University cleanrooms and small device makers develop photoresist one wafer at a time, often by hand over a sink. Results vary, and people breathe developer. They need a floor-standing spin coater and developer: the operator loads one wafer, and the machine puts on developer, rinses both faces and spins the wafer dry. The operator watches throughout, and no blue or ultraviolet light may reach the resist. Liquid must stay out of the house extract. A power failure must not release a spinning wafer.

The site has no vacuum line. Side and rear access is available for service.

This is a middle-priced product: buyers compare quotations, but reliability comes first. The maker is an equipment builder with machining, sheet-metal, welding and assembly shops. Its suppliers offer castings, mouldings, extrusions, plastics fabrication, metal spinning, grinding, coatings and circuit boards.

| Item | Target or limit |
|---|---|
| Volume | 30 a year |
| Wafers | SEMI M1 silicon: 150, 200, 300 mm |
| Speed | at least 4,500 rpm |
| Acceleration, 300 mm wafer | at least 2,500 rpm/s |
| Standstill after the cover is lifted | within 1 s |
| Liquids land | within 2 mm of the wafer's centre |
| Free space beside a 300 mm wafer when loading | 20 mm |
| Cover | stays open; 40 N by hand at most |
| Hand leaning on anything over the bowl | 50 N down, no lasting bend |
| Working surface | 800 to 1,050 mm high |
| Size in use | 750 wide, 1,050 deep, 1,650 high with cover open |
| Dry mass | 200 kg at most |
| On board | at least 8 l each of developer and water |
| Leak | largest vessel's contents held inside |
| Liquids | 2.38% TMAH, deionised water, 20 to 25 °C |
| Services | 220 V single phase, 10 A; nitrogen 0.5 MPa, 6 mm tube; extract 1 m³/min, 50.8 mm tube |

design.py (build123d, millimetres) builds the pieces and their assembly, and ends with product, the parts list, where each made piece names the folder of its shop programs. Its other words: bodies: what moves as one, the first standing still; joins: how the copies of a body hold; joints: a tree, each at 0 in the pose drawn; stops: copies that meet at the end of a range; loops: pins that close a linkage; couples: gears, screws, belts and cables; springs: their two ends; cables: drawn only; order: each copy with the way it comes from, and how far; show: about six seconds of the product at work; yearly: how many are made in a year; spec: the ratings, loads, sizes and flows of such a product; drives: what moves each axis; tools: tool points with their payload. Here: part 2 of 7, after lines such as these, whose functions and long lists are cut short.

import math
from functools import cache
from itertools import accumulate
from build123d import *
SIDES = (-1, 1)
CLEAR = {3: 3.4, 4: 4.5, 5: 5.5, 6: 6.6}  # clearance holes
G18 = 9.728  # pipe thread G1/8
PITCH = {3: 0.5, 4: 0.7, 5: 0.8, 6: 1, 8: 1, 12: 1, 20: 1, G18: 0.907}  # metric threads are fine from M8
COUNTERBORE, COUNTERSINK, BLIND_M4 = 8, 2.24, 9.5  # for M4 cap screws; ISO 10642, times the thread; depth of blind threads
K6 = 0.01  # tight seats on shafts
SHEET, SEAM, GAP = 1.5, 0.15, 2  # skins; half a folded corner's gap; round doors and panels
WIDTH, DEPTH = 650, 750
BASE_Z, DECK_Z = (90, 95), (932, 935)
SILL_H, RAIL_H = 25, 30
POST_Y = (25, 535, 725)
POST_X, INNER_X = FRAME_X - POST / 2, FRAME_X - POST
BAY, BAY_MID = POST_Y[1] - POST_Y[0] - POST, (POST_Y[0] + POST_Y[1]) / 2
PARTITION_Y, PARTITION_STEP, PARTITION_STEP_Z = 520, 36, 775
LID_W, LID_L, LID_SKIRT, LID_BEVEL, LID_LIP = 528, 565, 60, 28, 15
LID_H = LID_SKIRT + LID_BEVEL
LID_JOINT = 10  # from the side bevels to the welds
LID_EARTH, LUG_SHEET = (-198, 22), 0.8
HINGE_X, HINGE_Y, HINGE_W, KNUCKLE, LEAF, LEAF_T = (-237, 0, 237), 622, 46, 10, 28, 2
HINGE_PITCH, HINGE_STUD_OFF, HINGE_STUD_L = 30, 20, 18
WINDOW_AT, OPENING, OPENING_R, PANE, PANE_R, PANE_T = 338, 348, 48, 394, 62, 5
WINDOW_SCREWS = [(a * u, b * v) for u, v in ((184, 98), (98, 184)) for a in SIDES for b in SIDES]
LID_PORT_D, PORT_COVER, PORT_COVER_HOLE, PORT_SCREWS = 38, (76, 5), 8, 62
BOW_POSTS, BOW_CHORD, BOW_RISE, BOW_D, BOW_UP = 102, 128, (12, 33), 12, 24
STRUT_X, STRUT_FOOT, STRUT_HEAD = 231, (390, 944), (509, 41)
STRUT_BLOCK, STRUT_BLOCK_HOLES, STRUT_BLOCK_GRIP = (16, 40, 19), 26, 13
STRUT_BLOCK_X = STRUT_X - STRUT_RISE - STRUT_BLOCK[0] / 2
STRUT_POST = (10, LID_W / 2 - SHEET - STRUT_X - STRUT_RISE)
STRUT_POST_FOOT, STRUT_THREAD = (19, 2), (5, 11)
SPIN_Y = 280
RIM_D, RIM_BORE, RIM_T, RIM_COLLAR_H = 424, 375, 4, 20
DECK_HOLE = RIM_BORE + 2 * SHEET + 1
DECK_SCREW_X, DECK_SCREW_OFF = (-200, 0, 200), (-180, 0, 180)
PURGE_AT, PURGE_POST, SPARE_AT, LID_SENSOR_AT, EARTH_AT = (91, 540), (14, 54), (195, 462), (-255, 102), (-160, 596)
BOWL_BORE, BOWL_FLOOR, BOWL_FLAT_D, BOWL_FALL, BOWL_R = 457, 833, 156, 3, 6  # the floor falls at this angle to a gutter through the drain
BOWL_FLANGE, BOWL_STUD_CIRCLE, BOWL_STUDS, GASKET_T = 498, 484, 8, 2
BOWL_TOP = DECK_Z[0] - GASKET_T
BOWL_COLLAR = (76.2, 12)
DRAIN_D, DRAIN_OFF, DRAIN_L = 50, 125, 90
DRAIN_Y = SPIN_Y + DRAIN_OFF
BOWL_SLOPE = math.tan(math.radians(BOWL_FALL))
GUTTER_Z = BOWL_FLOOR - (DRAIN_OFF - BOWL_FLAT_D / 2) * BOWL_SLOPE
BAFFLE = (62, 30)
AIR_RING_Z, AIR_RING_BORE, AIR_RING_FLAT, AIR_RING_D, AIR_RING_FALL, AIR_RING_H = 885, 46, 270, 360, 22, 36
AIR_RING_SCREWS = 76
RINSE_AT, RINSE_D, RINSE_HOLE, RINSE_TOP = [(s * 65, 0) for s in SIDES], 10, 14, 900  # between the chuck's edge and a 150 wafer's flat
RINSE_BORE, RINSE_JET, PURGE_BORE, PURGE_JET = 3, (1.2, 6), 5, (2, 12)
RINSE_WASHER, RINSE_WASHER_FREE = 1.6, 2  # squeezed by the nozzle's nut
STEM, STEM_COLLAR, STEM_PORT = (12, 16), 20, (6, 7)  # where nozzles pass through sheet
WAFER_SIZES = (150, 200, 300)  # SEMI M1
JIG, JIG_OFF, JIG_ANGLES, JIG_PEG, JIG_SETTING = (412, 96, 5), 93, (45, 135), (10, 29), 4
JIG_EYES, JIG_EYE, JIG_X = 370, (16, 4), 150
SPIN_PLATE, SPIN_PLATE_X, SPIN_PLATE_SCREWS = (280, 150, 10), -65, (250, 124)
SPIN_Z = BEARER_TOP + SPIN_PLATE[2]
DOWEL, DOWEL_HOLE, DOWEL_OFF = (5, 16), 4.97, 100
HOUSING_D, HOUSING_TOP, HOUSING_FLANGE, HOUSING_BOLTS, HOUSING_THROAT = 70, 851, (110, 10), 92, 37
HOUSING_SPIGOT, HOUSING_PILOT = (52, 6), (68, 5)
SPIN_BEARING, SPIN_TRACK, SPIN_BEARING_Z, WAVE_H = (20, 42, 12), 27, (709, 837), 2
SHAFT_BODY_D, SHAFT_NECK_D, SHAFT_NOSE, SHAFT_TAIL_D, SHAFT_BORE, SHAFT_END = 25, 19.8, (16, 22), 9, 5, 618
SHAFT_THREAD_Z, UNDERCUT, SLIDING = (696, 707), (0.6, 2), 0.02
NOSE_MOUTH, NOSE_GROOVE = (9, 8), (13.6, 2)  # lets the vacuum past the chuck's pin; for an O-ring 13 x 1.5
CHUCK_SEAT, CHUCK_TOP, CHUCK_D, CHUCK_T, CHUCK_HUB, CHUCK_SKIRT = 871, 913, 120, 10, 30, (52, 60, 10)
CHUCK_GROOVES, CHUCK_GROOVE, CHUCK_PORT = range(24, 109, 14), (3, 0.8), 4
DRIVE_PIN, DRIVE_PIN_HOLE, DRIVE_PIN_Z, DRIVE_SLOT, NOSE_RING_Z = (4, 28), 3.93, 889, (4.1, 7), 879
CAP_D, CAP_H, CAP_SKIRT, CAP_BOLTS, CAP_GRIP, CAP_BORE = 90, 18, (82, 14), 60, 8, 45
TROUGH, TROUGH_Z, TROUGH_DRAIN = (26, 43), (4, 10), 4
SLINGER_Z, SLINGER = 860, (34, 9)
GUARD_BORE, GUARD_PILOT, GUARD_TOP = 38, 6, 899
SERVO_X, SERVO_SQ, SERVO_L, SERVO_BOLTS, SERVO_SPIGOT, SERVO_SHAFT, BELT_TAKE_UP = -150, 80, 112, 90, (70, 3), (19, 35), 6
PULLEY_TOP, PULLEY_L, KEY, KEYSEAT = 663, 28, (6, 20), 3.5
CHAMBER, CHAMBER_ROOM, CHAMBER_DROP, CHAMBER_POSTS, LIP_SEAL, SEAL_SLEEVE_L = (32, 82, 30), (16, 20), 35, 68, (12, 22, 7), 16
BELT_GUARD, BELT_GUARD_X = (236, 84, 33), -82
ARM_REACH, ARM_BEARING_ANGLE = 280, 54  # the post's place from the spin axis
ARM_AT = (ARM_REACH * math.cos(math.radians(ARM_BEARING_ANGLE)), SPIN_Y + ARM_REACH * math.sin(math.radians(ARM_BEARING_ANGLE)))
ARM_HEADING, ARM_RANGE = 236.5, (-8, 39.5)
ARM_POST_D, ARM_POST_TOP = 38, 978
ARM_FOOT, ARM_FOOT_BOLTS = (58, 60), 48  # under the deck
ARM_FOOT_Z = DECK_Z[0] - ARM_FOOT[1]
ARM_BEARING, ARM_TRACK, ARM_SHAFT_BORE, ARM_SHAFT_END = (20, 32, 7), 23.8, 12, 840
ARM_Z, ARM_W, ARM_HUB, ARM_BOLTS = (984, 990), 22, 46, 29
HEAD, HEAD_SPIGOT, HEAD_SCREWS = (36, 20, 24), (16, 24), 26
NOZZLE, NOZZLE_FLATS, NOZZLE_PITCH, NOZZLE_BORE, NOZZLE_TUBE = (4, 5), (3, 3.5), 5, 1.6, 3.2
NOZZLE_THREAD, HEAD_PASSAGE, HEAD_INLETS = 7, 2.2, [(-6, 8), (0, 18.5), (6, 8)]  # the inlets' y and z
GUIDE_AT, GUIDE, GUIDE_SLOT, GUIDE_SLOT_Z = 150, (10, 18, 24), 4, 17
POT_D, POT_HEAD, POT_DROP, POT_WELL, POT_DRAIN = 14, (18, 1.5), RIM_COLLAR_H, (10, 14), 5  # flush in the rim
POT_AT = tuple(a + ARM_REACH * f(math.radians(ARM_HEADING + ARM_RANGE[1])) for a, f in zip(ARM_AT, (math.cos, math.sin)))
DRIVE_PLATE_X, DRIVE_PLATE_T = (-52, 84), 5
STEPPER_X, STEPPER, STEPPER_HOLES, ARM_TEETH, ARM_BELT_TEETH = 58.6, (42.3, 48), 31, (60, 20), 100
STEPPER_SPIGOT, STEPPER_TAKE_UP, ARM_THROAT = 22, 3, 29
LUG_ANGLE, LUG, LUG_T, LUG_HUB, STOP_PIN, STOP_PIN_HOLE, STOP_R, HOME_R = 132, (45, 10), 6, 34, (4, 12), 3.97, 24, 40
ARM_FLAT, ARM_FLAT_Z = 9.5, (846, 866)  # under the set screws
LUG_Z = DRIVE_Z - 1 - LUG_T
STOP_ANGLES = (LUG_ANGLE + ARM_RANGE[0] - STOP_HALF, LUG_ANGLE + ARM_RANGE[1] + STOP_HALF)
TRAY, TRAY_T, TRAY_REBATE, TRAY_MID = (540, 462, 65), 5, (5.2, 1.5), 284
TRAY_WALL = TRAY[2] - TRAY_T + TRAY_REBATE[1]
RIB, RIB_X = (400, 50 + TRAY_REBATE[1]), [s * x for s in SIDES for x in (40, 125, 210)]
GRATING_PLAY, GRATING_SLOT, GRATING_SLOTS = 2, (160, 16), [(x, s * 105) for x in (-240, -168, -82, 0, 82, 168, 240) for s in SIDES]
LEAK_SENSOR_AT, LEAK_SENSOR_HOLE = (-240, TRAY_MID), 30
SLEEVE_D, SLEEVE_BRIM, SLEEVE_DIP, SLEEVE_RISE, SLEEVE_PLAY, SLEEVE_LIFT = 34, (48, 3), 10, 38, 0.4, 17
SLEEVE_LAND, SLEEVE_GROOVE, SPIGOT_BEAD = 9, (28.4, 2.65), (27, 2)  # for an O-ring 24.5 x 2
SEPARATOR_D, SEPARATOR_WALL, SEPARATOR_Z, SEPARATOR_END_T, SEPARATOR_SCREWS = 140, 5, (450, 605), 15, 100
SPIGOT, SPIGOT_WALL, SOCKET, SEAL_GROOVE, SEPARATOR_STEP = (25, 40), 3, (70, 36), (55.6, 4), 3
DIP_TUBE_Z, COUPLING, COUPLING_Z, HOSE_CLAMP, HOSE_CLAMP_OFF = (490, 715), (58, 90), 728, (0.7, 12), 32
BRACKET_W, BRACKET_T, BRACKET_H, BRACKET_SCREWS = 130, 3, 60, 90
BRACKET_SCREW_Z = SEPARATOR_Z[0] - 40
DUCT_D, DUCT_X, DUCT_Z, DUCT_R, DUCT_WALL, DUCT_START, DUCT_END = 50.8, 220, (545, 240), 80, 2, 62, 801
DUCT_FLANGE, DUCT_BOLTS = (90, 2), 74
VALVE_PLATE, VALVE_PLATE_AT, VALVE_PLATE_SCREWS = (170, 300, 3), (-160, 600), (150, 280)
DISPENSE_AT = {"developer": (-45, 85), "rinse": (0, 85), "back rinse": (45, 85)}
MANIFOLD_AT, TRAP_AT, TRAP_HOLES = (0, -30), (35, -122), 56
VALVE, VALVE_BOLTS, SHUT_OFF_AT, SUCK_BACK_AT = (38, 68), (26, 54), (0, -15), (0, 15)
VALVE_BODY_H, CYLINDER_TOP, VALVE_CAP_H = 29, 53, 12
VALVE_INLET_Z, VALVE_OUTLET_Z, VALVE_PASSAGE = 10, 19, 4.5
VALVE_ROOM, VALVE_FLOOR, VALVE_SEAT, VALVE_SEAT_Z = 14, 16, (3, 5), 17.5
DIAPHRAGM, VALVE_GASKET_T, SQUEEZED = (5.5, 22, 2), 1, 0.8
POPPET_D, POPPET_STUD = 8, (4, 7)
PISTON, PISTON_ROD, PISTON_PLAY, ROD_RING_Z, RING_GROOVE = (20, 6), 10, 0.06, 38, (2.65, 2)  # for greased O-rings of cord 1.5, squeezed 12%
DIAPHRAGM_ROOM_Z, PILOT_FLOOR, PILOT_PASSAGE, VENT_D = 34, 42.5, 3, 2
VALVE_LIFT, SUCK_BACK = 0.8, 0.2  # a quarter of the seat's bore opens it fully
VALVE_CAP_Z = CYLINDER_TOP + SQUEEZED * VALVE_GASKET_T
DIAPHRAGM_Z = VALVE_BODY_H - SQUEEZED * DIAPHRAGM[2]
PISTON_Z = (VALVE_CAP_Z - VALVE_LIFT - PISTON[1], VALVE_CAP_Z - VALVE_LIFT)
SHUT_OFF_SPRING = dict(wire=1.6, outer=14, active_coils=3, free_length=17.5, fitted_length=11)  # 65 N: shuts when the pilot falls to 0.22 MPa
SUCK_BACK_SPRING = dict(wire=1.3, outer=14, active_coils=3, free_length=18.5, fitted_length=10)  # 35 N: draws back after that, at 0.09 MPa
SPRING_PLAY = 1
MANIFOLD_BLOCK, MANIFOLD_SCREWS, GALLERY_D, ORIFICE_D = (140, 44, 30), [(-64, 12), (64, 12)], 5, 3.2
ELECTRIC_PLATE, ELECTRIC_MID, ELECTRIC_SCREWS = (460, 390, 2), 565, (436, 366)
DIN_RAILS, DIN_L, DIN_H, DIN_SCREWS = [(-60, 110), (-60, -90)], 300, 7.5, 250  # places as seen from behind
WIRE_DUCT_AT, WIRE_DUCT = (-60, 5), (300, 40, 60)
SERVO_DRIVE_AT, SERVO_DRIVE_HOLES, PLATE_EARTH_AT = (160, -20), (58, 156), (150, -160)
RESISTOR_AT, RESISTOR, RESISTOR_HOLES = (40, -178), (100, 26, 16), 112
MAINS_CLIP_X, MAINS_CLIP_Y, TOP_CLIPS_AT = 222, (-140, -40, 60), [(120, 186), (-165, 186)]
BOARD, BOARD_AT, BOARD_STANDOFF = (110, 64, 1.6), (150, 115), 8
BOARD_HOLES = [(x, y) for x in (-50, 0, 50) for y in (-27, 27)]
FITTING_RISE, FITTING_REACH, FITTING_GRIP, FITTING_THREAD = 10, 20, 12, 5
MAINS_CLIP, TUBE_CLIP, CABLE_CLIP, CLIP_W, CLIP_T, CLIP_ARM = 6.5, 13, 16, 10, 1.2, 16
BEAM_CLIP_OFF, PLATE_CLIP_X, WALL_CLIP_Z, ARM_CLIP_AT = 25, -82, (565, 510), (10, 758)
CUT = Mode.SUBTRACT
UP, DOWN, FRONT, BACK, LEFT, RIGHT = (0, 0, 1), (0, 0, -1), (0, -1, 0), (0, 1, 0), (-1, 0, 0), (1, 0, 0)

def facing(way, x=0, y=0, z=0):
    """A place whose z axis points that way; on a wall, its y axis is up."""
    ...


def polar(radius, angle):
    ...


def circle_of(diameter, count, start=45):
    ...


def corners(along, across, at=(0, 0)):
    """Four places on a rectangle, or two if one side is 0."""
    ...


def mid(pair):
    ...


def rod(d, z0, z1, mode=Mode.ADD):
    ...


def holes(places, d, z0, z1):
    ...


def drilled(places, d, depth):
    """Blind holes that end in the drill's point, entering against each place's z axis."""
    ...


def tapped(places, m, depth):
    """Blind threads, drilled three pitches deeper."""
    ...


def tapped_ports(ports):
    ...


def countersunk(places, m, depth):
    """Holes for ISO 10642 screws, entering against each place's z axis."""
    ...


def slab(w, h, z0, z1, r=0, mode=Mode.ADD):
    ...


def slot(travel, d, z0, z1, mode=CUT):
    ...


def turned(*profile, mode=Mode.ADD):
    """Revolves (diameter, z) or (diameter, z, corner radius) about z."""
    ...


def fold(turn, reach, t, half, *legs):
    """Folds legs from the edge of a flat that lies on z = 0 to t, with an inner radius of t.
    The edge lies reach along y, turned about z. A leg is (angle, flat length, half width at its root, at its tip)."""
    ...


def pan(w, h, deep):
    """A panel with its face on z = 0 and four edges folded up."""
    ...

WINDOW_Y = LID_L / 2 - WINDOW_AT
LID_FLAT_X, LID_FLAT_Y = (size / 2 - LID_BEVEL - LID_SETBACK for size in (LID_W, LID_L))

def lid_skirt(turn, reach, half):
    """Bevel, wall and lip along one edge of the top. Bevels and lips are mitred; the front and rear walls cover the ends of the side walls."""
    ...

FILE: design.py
def make_lid():
    with BuildPart() as lid:
        slab(2 * (LID_FLAT_X - LID_JOINT), 2 * LID_FLAT_Y, 0, SHEET)
        for turn in (0, 180):
            lid_skirt(turn, LID_FLAT_Y, LID_FLAT_X)
        with Locations((0, WINDOW_Y)):
            slab(OPENING, OPENING, 0, SHEET, OPENING_R, CUT)
            holes(WINDOW_SCREWS, CLEAR[4], 0, SHEET)
        holes([facing(BACK, s * BOW_POSTS / 2, -LID_L / 2, LID_H - BOW_UP) for s in SIDES], CLEAR[4], 0, SHEET)
        holes([facing(FRONT, -LID_EARTH[0], LID_L / 2, LID_H - LID_EARTH[1])], CLEAR[4], 0, SHEET)
    return lid.part


def make_window():
    with BuildPart() as pane:
        slab(PANE, PANE, 0, PANE_T, PANE_R)
        rod(LID_PORT_D, 0, PANE_T, CUT)
        holes(WINDOW_SCREWS, CLEAR[5], 0, PANE_T)  # oversize: acrylic grows more than steel
        holes(corners(PORT_SCREWS, 0), CLEAR[4], 0, PANE_T)
    return pane.part


def make_port_cover():
    d, t = PORT_COVER
    with BuildPart() as cover:
        rod(d, 0, t)
        rod(PORT_COVER_HOLE, 0, t, CUT)  # for a syringe
        holes(corners(PORT_SCREWS, 0), CLEAR[4], 0, t)
    return cover.part


@cache
def make_strut_post():
    """Its foot spreads the gas spring's load over the lid's wall."""
    (d, length), (foot, t) = STRUT_POST, STRUT_POST_FOOT
    with BuildPart() as post:
        turned((0, 0), (foot, 0), (foot, t - 0.5), (foot - 1, t), (d, t, 2), (d, length), (0, length))
        tapped([(0, 0, length)], *STRUT_THREAD)
    return post.part


@cache
def make_strut_block():
    w, length, h = STRUT_BLOCK
    with BuildPart() as block:
        slab(w, length, 0, h, 1)
        holes(corners(0, STRUT_BLOCK_HOLES), CLEAR[4], 0, h)
        holes(corners(0, STRUT_BLOCK_HOLES), COUNTERBORE, STRUT_BLOCK_GRIP, h)
        holes([facing(RIGHT, z=STRUT_FOOT[1] - DECK_Z[1])], 5, -w, w)
    return block.part


# Deck and bowl: the rim, bowl and air ring are drawn about the spin axis

DECK_SCREWS = [(x, y) for x in DECK_SCREW_X for y in (RAIL_H / 2, POST_Y[2])] + [(s * POST_X, BAY_MID + y) for s in SIDES for y in DECK_SCREW_OFF]
HINGE_STUDS = [p for x in HINGE_X for p in corners(HINGE_PITCH, 0, (x, HINGE_Y + HINGE_STUD_OFF))]
STRUT_BLOCK_SCREWS = corners(2 * STRUT_BLOCK_X, STRUT_BLOCK_HOLES, (0, STRUT_FOOT[0]))
STUD_PLACES = circle_of(BOWL_STUD_CIRCLE, BOWL_STUDS, 180 / BOWL_STUDS)
AIR_RING_PLACES = circle_of(AIR_RING_SCREWS, 4, 0)


def make_deck():
    """Its top lies on z = 0, with the origin in the middle of its front edge."""
    t = DECK_Z[1] - DECK_Z[0]
    with BuildPart() as deck:
        with Locations((0, DEPTH / 2 + SEAM)):
            slab(WIDTH, DEPTH - 2 * SEAM, -t, 0, 1)
        holes([(0, SPIN_Y)], DECK_HOLE, -t, 0)
        holes([ARM_AT], ARM_POST_D + 0.3, -t, 0)
        holes([POT_AT], POT_D + 1, -t, 0)
        holes([PURGE_AT, SPARE_AT], STEM[0] + 0.3, -t, 0)
        holes([LID_SENSOR_AT], 12, -t, 0)
        holes(HINGE_STUDS, CLEAR[4], -t, 0)
        holes(STRUT_BLOCK_SCREWS + [EARTH_AT], 4, -t, 0)
        countersunk(DECK_SCREWS, 4, t)
        with Locations(ARM_AT):
            countersunk(circle_of(ARM_FOOT_BOLTS, 4), 4, t)
    return deck.part


def make_rim():
    with BuildPart() as rim:
        rod(RIM_D, 0, RIM_T)
        rod(RIM_BORE + 2 * SHEET, 0, RIM_T, CUT)
        holes([(POT_AT[0], POT_AT[1] - SPIN_Y)], POT_D, 0, RIM_T)
    return rim.part


def make_rim_collar():
    with BuildPart() as collar:
        rod(RIM_BORE + 2 * SHEET, -RIM_COLLAR_H, 0)
        rod(RIM_BORE, -RIM_COLLAR_H, 0, CUT)
    return collar.part


def make_parking_pot():
    """A funnel under the parked nozzles; it drains into the bowl and keys the rim to the deck."""
    (d, h), (well, deep), seat = POT_HEAD, POT_WELL, POT_D + 0.08
    with BuildPart() as pot:
        turned((POT_DRAIN, -POT_DROP), (POT_D - 2, -POT_DROP), (seat, 2 - POT_DROP), (seat, 0), (d, 0), (d, h), (d - 2, h), (well + 1, 0), (well, -RIM_T), (POT_DRAIN, -RIM_T))
        drilled([(0, 0)], well, deep)
    return pot.part


def make_bowl():
    """The upper face of the floor's flat middle lies on z = 0."""
    top, gutter, outside = BOWL_TOP - BOWL_FLOOR, GUTTER_Z - BOWL_FLOOR, BOWL_BORE + 2 * SHEET
    throat, edge = BOWL_COLLAR[0] - 2 * SHEET, gutter + (BOWL_BORE / 2 - DRAIN_OFF) * BOWL_SLOPE
    with BuildPart() as bowl:
        turned((throat, 0), (throat, -SHEET), (BOWL_FLAT_D, -SHEET), (2 * DRAIN_OFF, gutter - SHEET), (outside, edge - SHEET, BOWL_R + SHEET), (outside, top - SHEET, 2 * SHEET),
               (BOWL_FLANGE, top - SHEET), (BOWL_FLANGE, top), (BOWL_BORE, top, 3 * SHEET), (BOWL_BORE, edge, BOWL_R), (2 * DRAIN_OFF, gutter), (BOWL_FLAT_D, 0))
        holes(STUD_PLACES, 6, top - SHEET, top)
        holes([(0, DRAIN_OFF)], DRAIN_D, gutter - 2 * SHEET, 0)
        holes(RINSE_AT, STEM[0] + 0.3, -SHEET, 0)
    return bowl.part


def make_bowl_gasket():
    with BuildPart() as gasket:
        rod(BOWL_FLANGE, 0, GASKET_T)
        rod(BOWL_BORE + 6 * SHEET, 0, GASKET_T, CUT)
        holes(STUD_PLACES, 7, 0, GASKET_T)
    return gasket.part


def make_bowl_collar():
    d, h = BOWL_COLLAR
    with BuildPart() as collar:
        rod(d, 0, h)
        rod(d - 2 * SHEET, 0, h, CUT)
    return collar.part


def make_drain_pipe():
    """Welded into the bowl's floor, flush with the bottom of the gutter."""
    with BuildPart() as pipe:
        rod(DRAIN_D, -DRAIN_L, 0)
        rod(DRAIN_D - 2 * SHEET, -DRAIN_L, 0, CUT)
    return pipe.part


def make_drain_baffle():
    """Half a cylinder on the drain's outer side evens the suction round the bowl."""
    d, h = BAFFLE
    with BuildPart() as baffle:
        with BuildSketch(Plane.XZ), Locations((d / 2 - SHEET / 2, h / 2)):
            Rectangle(SHEET, h)
        revolve(axis=Axis.Z, revolution_arc=180)
    return baffle.part


def make_air_ring():
    """Shields the wafer's back and leads the spray down; its underside lies on z = 0."""
    inside = AIR_RING_D - 2 * SHEET
    with BuildPart() as ring:
        turned((AIR_RING_BORE, 0), (AIR_RING_FLAT, 0, BOWL_R), (inside, -AIR_RING_FALL, BOWL_R), (inside, -AIR_RING_H), (AIR_RING_D, -AIR_RING_H),
               (AIR_RING_D, 0.9 - AIR_RING_FALL, BOWL_R + SHEET), (AIR_RING_FLAT + 0.7, SHEET, BOWL_R + SHEET), (AIR_RING_BORE, SHEET))
        holes(AIR_RING_PLACES, CLEAR[4], 0, SHEET)
        holes(RINSE_AT, RINSE_HOLE, 0, SHEET)
    return ring.part


def stem():
    """The profile of a threaded stem under its collar, which seats on z = 0."""
    d, length = STEM
    return (0, -length), (d - 1.6, -length), (d, 0.8 - length), (d, -2), (d - 1.6, -2), (d - 1.6, 0), (STEM_COLLAR, 0)


@cache
def make_rinse_nozzle():
    """Stands in the bowl's floor and rinses the wafer's back."""
    top, port, (jet, jet_l) = RINSE_TOP - BOWL_FLOOR - RINSE_WASHER, facing(DOWN, z=-STEM[1]), RINSE_JET
    with BuildPart() as nozzle:
        turned(*stem(), (STEM_COLLAR, 5), (RINSE_D, 8), (RINSE_D, top - 5), (5, top), (0, top))
        tapped([port], *STEM_PORT)
        drilled([port], RINSE_BORE, STEM[1] + top - jet_l)
        rod(jet, top - jet_l, top, CUT)
    return nozzle.part


def make_purge_post():
    """Blows nitrogen across the bowl, toward -y."""
    (d, h), (jet, down), port = PURGE_POST, PURGE_JET, facing(DOWN, z=-STEM[1])
    with BuildPart() as post:
        turned(*stem(), (STEM_COLLAR, 7), (d, 9), (d, h, 3), (0, h))
        tapped([port], *STEM_PORT)
        drilled([port], PURGE_BORE, STEM[1] + h - down + jet)
        holes([facing(FRONT, z=h - down)], jet, 0, d)
    return post.part


JIG_RIM_R, JIG_WAFER_R = (RIM_BORE - JIG_PEG[0]) / 2, [(d + JIG_PEG[0]) / 2 for d in WAFER_SIZES]
JIG_PEGS = [polar(r, a) for r in (JIG_RIM_R, JIG_WAFER_R[-1]) for a in JIG_ANGLES]


def make_centring_jig():
    """Two pegs bear on the rim's bore and are set once to the spindle; the wafer is pushed against the other two, which have holes for each size."""
    length, w, t = JIG
    with BuildPart() as jig:
        with Locations((0, JIG_OFF)):
            slab(length, w, 0, t, 8)
            with Locations(*corners(JIG_EYES, 0)):
                slab(*JIG_EYE, 0, t, 0.5, CUT)
        holes([polar(r, a) for r in JIG_WAFER_R for a in JIG_ANGLES], 4.1, 0, t)
        with Locations(*[Rot(Z=a) * Pos(X=JIG_RIM_R) for a in JIG_ANGLES]):
            slot(JIG_SETTING, CLEAR[4], 0, t)
    return jig.part


@cache
def make_jig_peg():
    d, length = JIG_PEG
    with BuildPart() as peg:
        turned((0, -length), (d - 1, -length), (d, 0.5 - length), (d, 0), (0, 0))
        tapped([(0, 0)], 4, BLIND_M4)
    return peg.part


# Spindle: drawn about its axis

DOWELS = [(SPIN_PLATE_X - s * DOWEL_OFF, s * SPIN_PLATE_SCREWS[1] / 2) for s in SIDES]
GUARD_POSTS = corners(-SERVO_X / 2, CHAMBER_POSTS, (SERVO_X / 4, 0))
TROUGH_OUTLET = Rot(Z=20) * facing(BACK, 0, CAP_D / 2, TROUGH_Z[0] + 1.5)  # between the screws


def make_spindle_plate():
    """Its top lies on z = 0."""
    length, w, t = SPIN_PLATE
    with BuildPart() as plate:
        with Locations((SPIN_PLATE_X, 0)):
            slab(length, w, -t, 0, 6)
            holes(corners(*SPIN_PLATE_SCREWS), CLEAR[6], -t, 0)
        rod(HOUSING_SPIGOT[0], -t, 0, CUT)
        holes(circle_of(HOUSING_BOLTS, 4), 6, -t, 0)
        holes(GUARD_POSTS, 5, -t, 0)
        holes(DOWELS, DOWEL_HOLE, -t, 0)
        holes([(PLATE_CLIP_X + CLIP_ARM, 0)], 4, -t, 0)
        with Locations((SERVO_X, 0)):
            slot(BELT_TAKE_UP, SERVO_SPIGOT[0] + 0.2, -t, 0)
            with Locations(*circle_of(SERVO_BOLTS, 4)):
                slot(BELT_TAKE_UP, CLEAR[6], -t, 0)
    return plate.part


def make_spindle_housing():
    """Its flange seats on z = 0; one H7 bore carries both bearings."""
    top, seat, bore = HOUSING_TOP - SPIN_Z, SPIN_BEARING_Z[0] - SPIN_Z, SPIN_BEARING[1]
    (flange, t), spigot, low = HOUSING_FLANGE, HOUSING_SPIGOT[0] - 0.05, -HOUSING_SPIGOT[1]
    pilot, step = HOUSING_PILOT[0] - 0.05, top - HOUSING_PILOT[1]
    with BuildPart() as housing:
        turned((HOUSING_THROAT, low), (spigot - 1, low), (spigot, low + 0.5), (spigot, 0), (flange - 1, 0), (flange, 0.5), (flange, t - 0.5), (flange - 1, t), (HOUSING_D, t, 2),
               (HOUSING_D, step), (pilot, step), (pilot, top - 0.5), (pilot - 1, top), (bore + 1, top), (bore, top - 1), (bore, seat), (HOUSING_THROAT, seat))
        holes(circle_of(HOUSING_BOLTS, 4), CLEAR[6], 0, t)
        tapped([(x, y, top) for x, y in circle_of(CAP_BOLTS, 4)], 4, BLIND_M4)
    return housing.part


def undercut(d, z0, z1):
    """The floor of the relief beside a ground seat."""
    return (d - UNDERCUT[0], z0), (d - UNDERCUT[0], z1)


def make_spindle_shaft():
    """Hollow, for the vacuum; z is the height over the floor."""
    (d, _, wide), (lower, upper), (thread_start, thread_end), relief = SPIN_BEARING, SPIN_BEARING_Z, SHAFT_THREAD_Z, UNDERCUT[1]
    seat, sleeve, root, pulley, nose = d + K6, SHAFT_TAIL_D + K6, d - 1.6, SERVO_SHAFT[0] - SLIDING, SHAFT_NOSE[0] - SLIDING
    top, shoulder, tail = CHUCK_SEAT + SHAFT_NOSE[1], lower + wide, PULLEY_TOP - PULLEY_L
    with BuildPart() as shaft:
        turned((SHAFT_BORE, SHAFT_END), (SHAFT_TAIL_D - 1, SHAFT_END), (sleeve, SHAFT_END + 1), (sleeve, tail - relief), *undercut(SHAFT_TAIL_D, tail - relief, tail),  # the seal's sleeve
               (pulley - 1, tail), (pulley, tail + 0.5), (pulley, thread_start - 4), (root, thread_start - 4),  # pulley
               (root, thread_start), (d, thread_start), (d, thread_end), (root, thread_end), (root, lower + 0.5),  # lock nut
               (seat, lower + 0.5), (seat, shoulder - relief), *undercut(d, shoulder - relief, shoulder), (SHAFT_BODY_D, shoulder),  # lower bearing
               (SHAFT_BODY_D, upper), *undercut(d, upper, upper + relief), (seat, upper + relief), (seat, upper + wide), (SHAFT_NECK_D, upper + wide + 1),  # upper bearing
               (SHAFT_NECK_D, CHUCK_SEAT), *undercut(SHAFT_NOSE[0], CHUCK_SEAT, CHUCK_SEAT + relief), (nose, CHUCK_SEAT + relief), (nose, top - 1.5), (nose - 1.5, top), (SHAFT_BORE, top))
        with Locations((0, 0, NOSE_RING_Z - NOSE_GROOVE[1] / 2)):
            turned((NOSE_GROOVE[0], 0), (d, 0), (d, NOSE_GROOVE[1]), NOSE_GROOVE, mode=CUT)
        drilled([(0, 0, top)], *NOSE_MOUTH)
        slab(d, DRIVE_SLOT[0], top - DRIVE_SLOT[1], top, mode=CUT)  # drives the chuck's pin
        with Locations(facing(RIGHT, z=PULLEY_TOP - PULLEY_L / 2) * Rot(Z=90)):
            slot(KEY[1] - KEY[0], KEY[0], SERVO_SHAFT[0] / 2 - KEYSEAT, d)  # DIN 6885 keyseat
    return shaft.part


def make_bearing_spacer():
    """Keeps the lower bearing on its seat; it ends short of the upper one, which the wave spring loads."""
    length = SPIN_BEARING_Z[1] - SPIN_BEARING_Z[0] - SPIN_BEARING[2] - 0.2
    with BuildPart() as spacer:
        rod(SPIN_BEARING[1] - 0.2, 0, length)
        chamfer(spacer.edges().filter_by(GeomType.CIRCLE), 0.3)
        rod(HOUSING_THROAT, 0, length, CUT)
    return spacer.part


def make_spindle_cap():
    """Seats on the housing at z = 0. Its skirt overhangs the bowl's collar, and its trough drains into the bowl."""
    (skirt, drop), (lip, wall), (floor, brim) = CAP_SKIRT, TROUGH, TROUGH_Z
    pilot, step, throat = HOUSING_PILOT[0], 1 - HOUSING_PILOT[1], SPIN_BEARING[0] + 1
    with BuildPart() as cap:
        turned((throat, 0), (pilot, 0), (pilot, step + 0.5), (pilot + 1, step), (skirt, step), (skirt, -drop), (CAP_D - 1, -drop), (CAP_D, 0.5 - drop), (CAP_D, CAP_H - 0.5),
               (CAP_D - 1, CAP_H), (CAP_BORE + 1, CAP_H), (CAP_BORE, CAP_H - 0.5), (CAP_BORE, brim), (throat, brim))
        turned((lip, floor), (wall, floor), (wall, brim), (lip, brim), mode=CUT)
        holes(circle_of(CAP_BOLTS, 4), CLEAR[4], 0, CAP_H)
        holes(circle_of(CAP_BOLTS, 4), COUNTERBORE, CAP_GRIP, CAP_H)
        tapped([(x, y, CAP_H) for x, y in AIR_RING_PLACES], 4, BLIND_M4)
        drilled([TROUGH_OUTLET], TROUGH_DRAIN, (CAP_D - wall) / 2 + 1)
    return cap.part


def make_slinger():
    d, h = SLINGER
    bore, skirt = SHAFT_NECK_D - 0.09, TROUGH[0] + 3
    with BuildPart() as slinger:
        turned((bore, 3), (bore + 0.6, 2.5), (skirt, 2.5), (skirt, 0), (d, 0), (d, 4), (bore + 5, h), (bore, h))
    return slinger.part


def make_shaft_guard():
    """Sits in the cap at z = 0, carries the air ring and reaches up inside the chuck's skirt. The ring's screws pass through it."""
    base, pilot = HOUSING_TOP + CAP_H, CAP_BORE - 0.2
    shoulder, top, neck = AIR_RING_Z - base, GUARD_TOP - base, AIR_RING_BORE - 0.5
    with BuildPart() as guard:
        turned((GUARD_BORE, -GUARD_PILOT), (pilot - 2, -GUARD_PILOT), (pilot, 1 - GUARD_PILOT), (pilot, 0), (CAP_D - 1, 0), (CAP_D, 0.5), (CAP_D, shoulder - 0.5),
               (CAP_D - 1, shoulder), (neck, shoulder), (neck, top - 1), (neck - 2, top), (GUARD_BORE, top))
        holes(AIR_RING_PLACES, CLEAR[4], 0, shoulder)
    return guard.part


def make_chuck():
    """Its face lies on z = 0; it takes SEMI M1 wafers of 150 to 300."""
    low, (nose, nose_h), (inner, outer, drop), (groove, deep) = CHUCK_SEAT - CHUCK_TOP, SHAFT_NOSE, CHUCK_SKIRT, CHUCK_GROOVE
    with BuildPart() as chuck:
        turned((CHUCK_PORT, 0), (CHUCK_PORT, low + nose_h + 2.8), (nose - 6, low + nose_h + 1), (nose, low + nose_h + 1), (nose, low + 1.5), (nose + 1, low), (CHUCK_HUB - 1, low),
               (CHUCK_HUB, low + 0.5), (CHUCK_HUB, -CHUCK_T), (inner, -CHUCK_T), (inner, -CHUCK_T - drop), (outer, -CHUCK_T - drop), (outer, -CHUCK_T), (CHUCK_D, -CHUCK_T / 2),
               (CHUCK_D, -0.3), (CHUCK_D - 0.6, 0))
        for d in CHUCK_GROOVES:
            turned((d - groove, -deep), (d + groove, -deep), (d + groove, 0), (d - groove, 0), mode=CUT)
        with Locations(Rot(Z=45), Rot(Z=135)):
            slab(CHUCK_GROOVES[-1], groove, -deep, 0, mode=CUT)
        holes([facing(RIGHT, z=DRIVE_PIN_Z - CHUCK_TOP)], DRIVE_PIN_HOLE, -CHUCK_HUB, CHUCK_HUB)
    return chuck.part


def make_belt_guard():
    with BuildPart() as guard:
        pan(*BELT_GUARD)
        with Locations((-BELT_GUARD_X, 0)):
            rod(LIP_SEAL[0] + 4, 0, SHEET, CUT)
            holes(GUARD_POSTS, CLEAR[5], 0, SHEET)
    return guard.part


def make_vacuum_chamber():
    """Stands still round the shaft's tail; its top lies on z = 0."""
    (w, length, h), (room, deep), (_, seal, seal_h) = CHAMBER, CHAMBER_ROOM, LIP_SEAL
    with BuildPart() as chamber:
        slab(w, length, -h, 0, 5)
        turned((0, 0), (0, -deep), (room, -deep), (room, -seal_h - 1), (seal, -seal_h - 1), (seal, -0.5), (seal + 1, 0), mode=CUT)
        rod(G18, -h, 0, CUT)
        holes(corners(0, CHAMBER_POSTS), CLEAR[5], -h, 0)
    return chamber.part


# Dispense arm: drawn about its own axis


def make_arm_post():
    """Its shoulder bears under the deck at z = 0; both bearings slide into H7 seats."""
    (foot, h), (_, d, wide), top = ARM_FOOT, ARM_BEARING, ARM_POST_TOP - DECK_Z[0]
    with BuildPart() as post:
        turned((d, 0.5 - h), (d + 0.6, -h), (foot - 1, -h), (foot, 0.5 - h), (foot, -0.5), (foot - 1, 0), (ARM_POST_D, 0), (ARM_POST_D, top - 0.5), (ARM_POST_D - 1, top),
               (d + 0.6, top), (d, top - 0.5), (d, top - wide), (ARM_THROAT, top - wide), (ARM_THROAT, wide - h), (d, wide - h))
        tapped([place for x, y in circle_of(ARM_FOOT_BOLTS, 4) for place in (Pos(x, y), facing(DOWN, x, y, -h))], 4, BLIND_M4)
    return post.part


def make_arm_shaft():
    """Hollow, for the three tubes; the arm seats on z = 0, and the stop collar's lug points along x. Only the upper bearing's seat is tight."""
    (d, _, wide), (low, shoulder) = ARM_BEARING, (z - ARM_Z[0] for z in (ARM_SHAFT_END, ARM_POST_TOP))
    seat, end = d + K6, d - SLIDING / 2
    with BuildPart() as shaft:
        turned((ARM_SHAFT_BORE, low), (d - 1, low), (end, low + 1), (end, shoulder - wide - 1), (seat, shoulder - wide), (seat, shoulder), (d + 3, shoulder), (d + 3, shoulder + 0.5),
               (ARM_POST_D, shoulder + 0.5), (ARM_POST_D, 0), (ARM_SHAFT_BORE, 0))
        holes(circle_of(ARM_BOLTS, 4, 45 + ARM_HEADING - LUG_ANGLE), 4, shoulder + 0.5, 0)
        with Locations((0, -ARM_FLAT - 1)):
            slab(d, 2, *(z - ARM_Z[0] for z in ARM_FLAT_Z), mode=CUT)
    return shaft.part


def make_dispense_arm():
    t = ARM_Z[1] - ARM_Z[0]
    length = ARM_REACH + HEAD[0] / 2
    with BuildPart() as arm:
        with BuildSketch() as outline:
            Circle(ARM_HUB / 2)
            with Locations((length / 2, 0)):
                RectangleRounded(length, ARM_W, 3)
            fillet(outline.vertices().filter_by_position(Axis.X, 0, ARM_HUB / 2), 15)
        extrude(amount=t)
        rod(ARM_SHAFT_BORE, 0, t, CUT)
        countersunk([(x, y, t) for x, y in circle_of(ARM_BOLTS, 4)], 4, t)
        holes([(ARM_REACH, 0)], HEAD_SPIGOT[0], 0, t)
        holes(corners(HEAD_SCREWS, 0, (ARM_REACH, 0)) + [(GUIDE_AT, 0)], CLEAR[4], 0, t)
        with Locations((mid((GUIDE_AT, ARM_REACH)), 0)):
            slot(70, 8, 0, t)
    return arm.part


NOZZLE_OFFSETS = (-NOZZLE_PITCH, 0, NOZZLE_PITCH)  # developer, water, nitrogen
HEAD_PORTS = {name: (facing(LEFT, -HEAD[0] / 2, *at) * Rot(Z=90), 5) for name, at in zip(("developer", "rinse", "dry"), HEAD_INLETS)}
HEAD_OUTLETS = [facing(DOWN, 0, y, -HEAD_SPIGOT[1]) for y in NOZZLE_OFFSETS]


def make_nozzle_head():
    """Stands on the arm at z = 0; three passages lead from the fittings at -x down to the nozzles."""
    (length, w, h), (spigot, drop) = HEAD, HEAD_SPIGOT
    with BuildPart() as head:
        slab(length, w, 0, h)
        fillet(head.edges().filter_by(Axis.Z).group_by(Axis.X)[-1], 2)
        rod(spigot - 0.1, -drop, 0)
        tapped([facing(DOWN, *p) for p in corners(HEAD_SCREWS, 0)], 4, BLIND_M4)
        tapped(HEAD_OUTLETS, NOZZLE[0], NOZZLE_THREAD)
        tapped_ports(HEAD_PORTS)
        for outlet, (inlet, _) in zip(HEAD_OUTLETS, HEAD_PORTS.values()):
            drilled([outlet], HEAD_PASSAGE, drop + inlet.position.Z + 1.5)
            drilled([inlet], HEAD_PASSAGE - 0.2, length / 2 + 0.5)
    return head.part


@cache
def make_nozzle():
    """Screws into the head, whose end lies on z = 0, until its cone seals on the bottom of the tapped hole."""
    (m, out), (flats, flats_l) = NOZZLE, NOZZLE_FLATS
    nose, apex = m - 1, NOZZLE_THREAD + 3 * PITCH[m] + 0.3 * (m - PITCH[m])
    with BuildPart() as nozzle:
        turned((NOZZLE_BORE, -out), (NOZZLE_BORE + 0.8, -out), (m, 1.5 - out), (m, NOZZLE_THREAD - 2), (nose, NOZZLE_THREAD - 1.5), (nose, apex - 0.3 * nose), (NOZZLE_BORE, apex - 0.3 * NOZZLE_BORE))
        with Locations(*corners(0, flats + m)):
            slab(m, m, -out, flats_l - out, mode=CUT)
    return nozzle.part


def make_tube_guide():
    length, w, h = GUIDE
    with BuildPart() as guide:
        with Locations(facing(RIGHT, z=h / 2)):
            slab(w, h, -length / 2, length / 2)
        fillet(guide.edges().filter_by(Axis.X).group_by(Axis.Z)[-1], 5)
        with Locations(facing(RIGHT, z=GUIDE_SLOT_Z)):
            slot(2 * NOZZLE_PITCH, GUIDE_SLOT, -length, length)
        tapped([facing(DOWN)], 4, BLIND_M4)
    return guide.part


HOME_AT = polar(HOME_R, LUG_ANGLE + ARM_RANGE[1])


def make_drive_plate():
    """Under the arm's post; its underside lies on z = 0."""
    t = DRIVE_PLATE_T
    with BuildPart() as plate:
        with Locations((mid(DRIVE_PLATE_X), 0)):
            slab(DRIVE_PLATE_X[1] - DRIVE_PLATE_X[0], ARM_FOOT[0], 0, t)
        fillet(plate.edges().filter_by(Axis.Z).group_by(Axis.X)[0], 25)
        rod(ARM_THROAT, 0, t, CUT)
        countersunk([facing(DOWN, x, y) for x, y in circle_of(ARM_FOOT_BOLTS, 4)], 4, t)
        holes([polar(STOP_R, a) for a in STOP_ANGLES], STOP_PIN_HOLE, 0, t)
        holes([HOME_AT], 8, 0, t)
        with Locations((STEPPER_X, 0)):
            slot(STEPPER_TAKE_UP, STEPPER_SPIGOT + 0.2, 0, t)
            with Locations(*corners(STEPPER_HOLES, STEPPER_HOLES)):
                slot(STEPPER_TAKE_UP, CLEAR[3], 0, t)
    return plate.part


def make_stop_collar():
    """Holds the shaft down on its bearings; its lug meets the stop pins and flags the home sensor."""
    length, w = LUG
    with BuildPart() as collar:
        with BuildSketch() as outline:
            Circle(LUG_HUB / 2)
            with Locations((length / 2, 0)):
                RectangleRounded(length, w, 2)
            fillet(outline.vertices().filter_by_position(Axis.X, 0, LUG_HUB / 2), 3.5)
        extrude(amount=LUG_T)
        rod(ARM_BEARING[0] + 3.5, 0, ARM_FOOT_Z - LUG_Z)
        rod(ARM_BEARING[0], 0, ARM_FOOT_Z - LUG_Z, CUT)
        holes([facing(FRONT, z=LUG_T / 2)], 3, 0, LUG_HUB)
    return collar.part


# Wet bay


def make_tray_floor():
    """A rebate all round and six grooves locate the walls and ribs for welding."""
    wide, deep = TRAY_REBATE
    with BuildPart() as floor:
        slab(TRAY[0], TRAY[1], 0, TRAY_T - deep)
        slab(TRAY[0] - 2 * wide, TRAY[1] - 2 * wide, 0, TRAY_T)
        with Locations(*[Pos(X=x) * Rot(Z=90) for x in RIB_X]):
            slot(RIB[0], wide, TRAY_T - deep, TRAY_T)
    return floor.part


@cache
def make_tray_front():
    wide, deep = TRAY_REBATE
    with BuildPart() as wall:
        slab(TRAY[0], TRAY_WALL, deep - TRAY_T, 0)
        slab(TRAY[0] - 2 * wide, TRAY_WALL, -TRAY_T, 0)
    return wall.part


@cache
def make_tray_side():
    with BuildPart() as wall:
        slab(TRAY[1] - 2 * (TRAY_T - TRAY_REBATE[1]), TRAY_WALL, -TRAY_T, 0)
    return wall.part


@cache
def make_tray_rib():
    """Carries the grating, and ends short of the walls so that a leak spreads to the sensor."""
    with BuildPart() as rib:
        slab(*RIB, -TRAY_T / 2, TRAY_T / 2)
    return rib.part


def make_tray_grating():
    with BuildPart() as grating:
        slab(*(size - 2 * (TRAY_T + GRATING_PLAY) for size in TRAY[:2]), 0, TRAY_T, 10)
        with Locations(*[Pos(*p) * Rot(Z=90) for p in GRATING_SLOTS]):
            slot(GRATING_SLOT[0] - GRATING_SLOT[1], GRATING_SLOT[1], 0, TRAY_T)
        holes([(LEAK_SENSOR_AT[0], 0)], LEAK_SENSOR_HOLE, 0, TRAY_T)
    return grating.part


def make_separator_shell():
    h = SEPARATOR_Z[1] - SEPARATOR_Z[0] - 2 * SEPARATOR_END_T
    with BuildPart() as shell:
        rod(SEPARATOR_D, 0, h)
        rod(SEPARATOR_D - 2 * SEPARATOR_WALL, 0, h, CUT)
        holes([facing(BACK, z=DUCT_Z[0] - SEPARATOR_Z[0] - SEPARATOR_END_T)], SOCKET[0], 0, SEPARATOR_D)
    return shell.part


def sealed_bore(start, end):
    """The profile of a bore that takes a 50.8 tube in an O-ring 50 x 3, from its mouth at z = end."""
    (groove, wide), bore, ring = SEAL_GROOVE, DUCT_D + 0.4, end - SEPARATOR_END_T / 2
    return (bore + 2, end), (bore, end - 2), (bore, ring + wide / 2), (groove, ring + wide / 2), (groove, ring - wide / 2), (bore, ring - wide / 2), (bore, start)


SEPARATOR_PILOT = SEPARATOR_D - 2 * SEPARATOR_WALL - 0.4


def make_separator_top():
    bore = DRAIN_D + 0.2
    with BuildPart() as top:
        turned((SEPARATOR_PILOT, -SEPARATOR_STEP), (SEPARATOR_PILOT, 0), (SEPARATOR_D, 0), (SEPARATOR_D, SEPARATOR_END_T), (bore + 4, SEPARATOR_END_T), (bore, SEPARATOR_END_T - 2),
               (bore, -SEPARATOR_STEP))
    return top.part

def make_dip_tube():
    """Ends below the exhaust's mouth, so that the air must turn and rise while the liquid falls on."""
    with BuildPart() as tube:
        rod(DRAIN_D, *DIP_TUBE_Z)
        rod(DRAIN_D - 2 * SPIGOT_WALL, *DIP_TUBE_Z, CUT)
    return tube.part


def make_separator_floor():
    """Falls toward the spigot in its middle."""
    t, bore = SEPARATOR_END_T, SPIGOT[0] + 0.2
    with BuildPart() as floor:
        turned((bore, 0), (SEPARATOR_D, 0), (SEPARATOR_D, t), (SEPARATOR_PILOT, t), (SEPARATOR_PILOT, t + SEPARATOR_STEP), (SEPARATOR_PILOT - 4, t + SEPARATOR_STEP), (bore, t - SEPARATOR_STEP))
        tapped([facing(DOWN, *p) for p in corners(SEPARATOR_SCREWS, 0)], 4, BLIND_M4)
    return floor.part


def make_separator_spigot():
    """The bead at its lower end keeps the sleeve on."""
    (d, length), (bead, bead_l) = SPIGOT, SPIGOT_BEAD
    with BuildPart() as spigot:
        turned((d - 2 * SPIGOT_WALL, 0), (d - 1.5, 0), (d, 2), (d, length - bead_l), (bead, length - bead_l), (bead, length), (d - 2 * SPIGOT_WALL, length))
    return spigot.part


def make_drain_sleeve():
    """Leads the spigot's flow into the waste bottle and covers its neck at z = 0. It slides up the spigot to free the bottle, and its O-ring holds it there."""
    (brim, t), (groove, wide), d, top = SLEEVE_BRIM, SLEEVE_GROOVE, SLEEVE_D, SLEEVE_RISE
    land, bore, ring = SPIGOT[0] + SLEEVE_PLAY, SPIGOT_BEAD[0] + SLEEVE_PLAY, top - SLEEVE_LAND / 2
    with BuildPart() as sleeve:
        turned((bore, -SLEEVE_DIP), (d - 2, -SLEEVE_DIP), (d, 2 - SLEEVE_DIP), (d, 0), (brim, 0), (brim, t), (d, t, 2), (d, top), (land, top),
               (land, ring + wide / 2), (groove, ring + wide / 2), (groove, ring - wide / 2), (land, ring - wide / 2), (land, top - SLEEVE_LAND), (bore, top - SLEEVE_LAND))
    return sleeve.part


def make_separator_socket():
    d, length = SOCKET
    with BuildPart() as socket:
        turned((d, 0), (d, length), *sealed_bore(0, length))
    return socket.part


def make_separator_bracket():
    """Drawn upside down about the separator's axis, with its leg toward -y."""
    reach, half = PARTITION_Y - DRAIN_Y, BRACKET_W / 2
    with BuildPart() as bracket:
        with Locations((0, mid((2 * BRACKET_T - reach, 40)))):
            slab(BRACKET_W, reach - 2 * BRACKET_T + 40, 0, BRACKET_T)
        fold(180, reach - 2 * BRACKET_T, BRACKET_T, half, (90, BRACKET_H - 2 * BRACKET_T, half, half))
        rod(SPIGOT[0] + 15, 0, BRACKET_T, CUT)
        holes(corners(SEPARATOR_SCREWS, 0), CLEAR[4], 0, BRACKET_T)
        holes([facing(BACK, s * BRACKET_SCREWS / 2, -reach, SEPARATOR_Z[0] - BRACKET_SCREW_Z) for s in SIDES], CLEAR[4], 0, BRACKET_T)
    return bracket.part


def make_exhaust_duct():
    """From the separator along x, down, and out through the rear."""
    across, down = DUCT_X - DUCT_START, DUCT_Z[1] - DUCT_Z[0]
    with BuildPart() as duct:
        with BuildLine() as way:
            FilletPolyline((0, 0, 0), (across, 0, 0), (across, 0, down / 2), radius=DUCT_R)
            FilletPolyline((across, 0, down / 2), (across, 0, down), (across, DUCT_END - DRAIN_Y, down), radius=DUCT_R)
        with BuildSketch(Plane.YZ):
            Circle(DUCT_D / 2)
            Circle(DUCT_D / 2 - DUCT_WALL, mode=CUT)
        sweep(path=way.wire())
    return duct.part


def make_duct_flange():
    d, t = DUCT_FLANGE
    with BuildPart() as flange:
        rod(d, 0, t)
        rod(DUCT_D + 0.2, 0, t, CUT)
        holes(circle_of(DUCT_BOLTS, 4), CLEAR[4], 0, t)
    return flange.part


VALVE_SCREWS = [p for at in DISPENSE_AT.values() for p in corners(*VALVE_BOLTS, at)]
TRAP_SCREWS = corners(TRAP_HOLES, 0, TRAP_AT)
RAIL_SCREWS = [p for at in DIN_RAILS + [WIRE_DUCT_AT] for p in corners(DIN_SCREWS, 0, at)]
SERVO_DRIVE_SCREWS = corners(*SERVO_DRIVE_HOLES, SERVO_DRIVE_AT)
MAINS_CLIP_SCREWS = [(s * (MAINS_CLIP_X - CLIP_ARM), y) for s in SIDES for y in MAINS_CLIP_Y] + [(x, y - CLIP_ARM) for x, y in TOP_CLIPS_AT]
RESISTOR_SCREWS = corners(RESISTOR_HOLES, 0, RESISTOR_AT)


def make_valve_plate():
    w, h, t = VALVE_PLATE
    with BuildPart() as plate:
        slab(w, h, -t, 0, 3)
        holes(corners(*VALVE_PLATE_SCREWS), CLEAR[4], -t, 0)
        holes(VALVE_SCREWS + TRAP_SCREWS, 4, -t, 0)
        with Locations(MANIFOLD_AT):
            holes(MANIFOLD_SCREWS, 4, -t, 0)
    return plate.part


def make_electrical_plate():
    w, h, t = ELECTRIC_PLATE
    with BuildPart() as plate:
        slab(w, h, -t, 0, 3)
        holes(corners(*ELECTRIC_SCREWS), CLEAR[4], -t, 0)
        holes(RAIL_SCREWS + SERVO_DRIVE_SCREWS + RESISTOR_SCREWS + MAINS_CLIP_SCREWS + [PLATE_EARTH_AT], 4, -t, 0)
        with Locations(BOARD_AT):
            holes(BOARD_HOLES, 3, -t, 0)
    return plate.part


def make_valve_board():
    """The laminate of the board whose fuse, seven transistor switches and four terminal blocks serve the six solenoids and the pump's relay."""
    w, h, t = BOARD
    with BuildPart() as board:
        slab(w, h, 0, t)
        holes(BOARD_HOLES, 3.2, 0, t)
    return board.part


# Dispense valve: pilot gas lifts the shut-off's poppet and pushes the suck-back's in; their springs return them in that order

POPPETS = [SHUT_OFF_AT, SUCK_BACK_AT]
LIQUID_PORTS = {"inlet": (facing(FRONT, 0, -VALVE[1] / 2, VALVE_INLET_Z), G18), "outlet": (facing(BACK, 0, VALVE[1] / 2, VALVE_OUTLET_Z), G18)}
DISPENSE_PORTS = {**LIQUID_PORTS, "pilot": (Pos(Z=VALVE_CAP_Z + VALVE_CAP_H), 5), "plug": (facing(FRONT, 0, -VALVE[1] / 2, mid((PILOT_FLOOR, PISTON_Z[0]))), 5)}
VALVE_PASSAGES = {"inlet": VALVE[1] / 2 + SHUT_OFF_AT[1] + 2, "outlet": VALVE[1] / 2 - SHUT_OFF_AT[1] - VALVE_ROOM / 2 + 1}  # depths
CYLINDER_VENTS = [facing(RIGHT, VALVE[0] / 2, y, z) for y, z in (*((y, mid((VALVE_BODY_H, DIAPHRAGM_ROOM_Z))) for _, y in POPPETS), (SUCK_BACK_AT[1], PILOT_FLOOR))]


def valve_layer(z0, z1):
    slab(*VALVE, z0, z1, 3)
    holes(corners(*VALVE_BOLTS), CLEAR[4], z0, z1)


@cache
def make_valve_body():
    """Liquid rises through the seat, and leaves through the suck-back's room."""
    bore, seat = VALVE_SEAT
    with BuildPart() as body:
        valve_layer(0, VALVE_BODY_H)
        holes(POPPETS, DIAPHRAGM[1], DIAPHRAGM_Z, VALVE_BODY_H)
        holes(POPPETS, VALVE_ROOM, VALVE_FLOOR, VALVE_BODY_H)
        with Locations(SHUT_OFF_AT):
            rod(seat, VALVE_FLOOR, VALVE_SEAT_Z)
            rod(bore, VALVE_INLET_Z, VALVE_SEAT_Z, CUT)
        tapped_ports(LIQUID_PORTS)
        for name, depth in VALVE_PASSAGES.items():
            drilled([LIQUID_PORTS[name][0]], VALVE_PASSAGE, depth)
    return body.part


@cache
def make_valve_diaphragm():
    bore, d, t = DIAPHRAGM
    with BuildPart() as diaphragm:
        rod(d - 0.4, 0, t)
        rod(bore, 0, t, CUT)
    return diaphragm.part


@cache
def make_valve_poppet():
    """Screws into the piston as far as its collar, and so clamps the diaphragm's middle."""
    (m, length), collar, shoulder = POPPET_STUD, DIAPHRAGM[0], VALVE_BODY_H
    with BuildPart() as poppet:
        turned((0, VALVE_SEAT_Z), (POPPET_D, VALVE_SEAT_Z), (POPPET_D, DIAPHRAGM_Z, 0.5), (collar, DIAPHRAGM_Z), (collar, shoulder), (m - 1, shoulder), (m - 1, shoulder + 1.6),
               (m, shoulder + 1.6), (m, shoulder + length - 0.5), (m - 1, shoulder + length), (0, shoulder + length))
    return poppet.part


def ring_groove(bore, z):
    deep, wide = RING_GROOVE
    turned((bore - deep, z - wide / 2), (bore, z - wide / 2), (bore, z + wide / 2), (bore - deep, z + wide / 2), mode=CUT)


@cache
def make_valve_piston():
    d, shank, (under, top), end = PISTON[0] - PISTON_PLAY, PISTON_ROD - PISTON_PLAY, PISTON_Z, VALVE_BODY_H
    with BuildPart() as piston:
        turned((0, end), (POPPET_D, end), (shank, end + 2), (shank, under), (d - 0.6, under), (d, under + 0.3), (d, top - 0.3), (d - 0.6, top), (0, top))
        ring_groove(PISTON_ROD, ROD_RING_Z)
        ring_groove(PISTON[0], mid(PISTON_Z))
        tapped([facing(DOWN, z=end)], POPPET_STUD[0], POPPET_STUD[1] + 1.5)
    return piston.part


SUCK_BACK_SEAT = PISTON_Z[0] - SUCK_BACK_SPRING["fitted_length"]


@cache
def make_valve_cylinder():
    """Clamps the diaphragms' rims; the rooms behind them are vented, so that a leak shows."""
    d, (plug, m) = PISTON[0], DISPENSE_PORTS["plug"]
    with BuildPart() as block:
        valve_layer(VALVE_BODY_H, CYLINDER_TOP)
        for at, floor in zip(POPPETS, (PILOT_FLOOR, PISTON_Z[0] - SUCK_BACK)):
            with Locations(at):
                turned((0, floor), (d, floor), (d, CYLINDER_TOP - 0.5), (d + 1, CYLINDER_TOP), (0, CYLINDER_TOP), mode=CUT)
        holes([SUCK_BACK_AT], SUCK_BACK_SPRING["outer"] + SPRING_PLAY, SUCK_BACK_SEAT, CYLINDER_TOP)
        holes(POPPETS, PISTON_ROD, VALVE_BODY_H, CYLINDER_TOP)
        chamfer(block.edges().filter_by(GeomType.CIRCLE).sort_by_distance((*SHUT_OFF_AT, PILOT_FLOOR))[0], 0.5)
        holes(POPPETS, VALVE_ROOM, VALVE_BODY_H, DIAPHRAGM_ROOM_Z)
        holes(CYLINDER_VENTS, VENT_D, -VALVE[0] / 2, 0)
        tapped([plug], m, FITTING_THREAD)
        drilled([plug], PILOT_PASSAGE, VALVE[1] / 2 + 1.5)
        rod(VENT_D, plug.position.Z, CYLINDER_TOP, CUT)
    return block.part


@cache
def make_valve_gasket():
    with BuildPart() as gasket:
        valve_layer(0, VALVE_GASKET_T)
        holes(POPPETS, PISTON[0] + 1, 0, VALVE_GASKET_T)
        with Locations(Pos(0, SUCK_BACK_AT[1] / 2) * Rot(Z=90)):
            slot(SUCK_BACK_AT[1], PILOT_PASSAGE, 0, VALVE_GASKET_T)  # leads the pilot gas over the suck-back's piston
    return gasket.part


SHUT_OFF_SEAT = SHUT_OFF_SPRING["fitted_length"] - VALVE_LIFT


@cache
def make_valve_cap():
    """Its underside lies on z = 0; it takes the pilot's fitting and the screw that sets the suck-back's stroke."""
    with BuildPart() as cap:
        valve_layer(0, VALVE_CAP_H)
        holes([SHUT_OFF_AT], SHUT_OFF_SPRING["outer"] + SPRING_PLAY, 0, SHUT_OFF_SEAT)
        holes([SHUT_OFF_AT], VENT_D, 0, VALVE_CAP_H)
        holes([(0, 0), SUCK_BACK_AT], 5, 0, VALVE_CAP_H)
    return cap.part


def coil_spring(wire, outer, fitted_length, **_):
    with BuildPart() as spring:
        rod(outer, 0, fitted_length)
        rod(outer - 2 * wire, 0, fitted_length, CUT)
    return spring.part


@cache
def make_shut_off_spring():
    return coil_spring(**SHUT_OFF_SPRING)


@cache
def make_suck_back_spring():
    return coil_spring(**SUCK_BACK_SPRING)


# Manifolds and pipes


def gallery_end(side, row):
    return facing((side, 0, 0), side * MANIFOLD_BLOCK[0] / 2, *row)


FEEDS = {"supply": "developer", "onward": "back rinse", "chuck vent": "vacuum"}  # each lies under that station
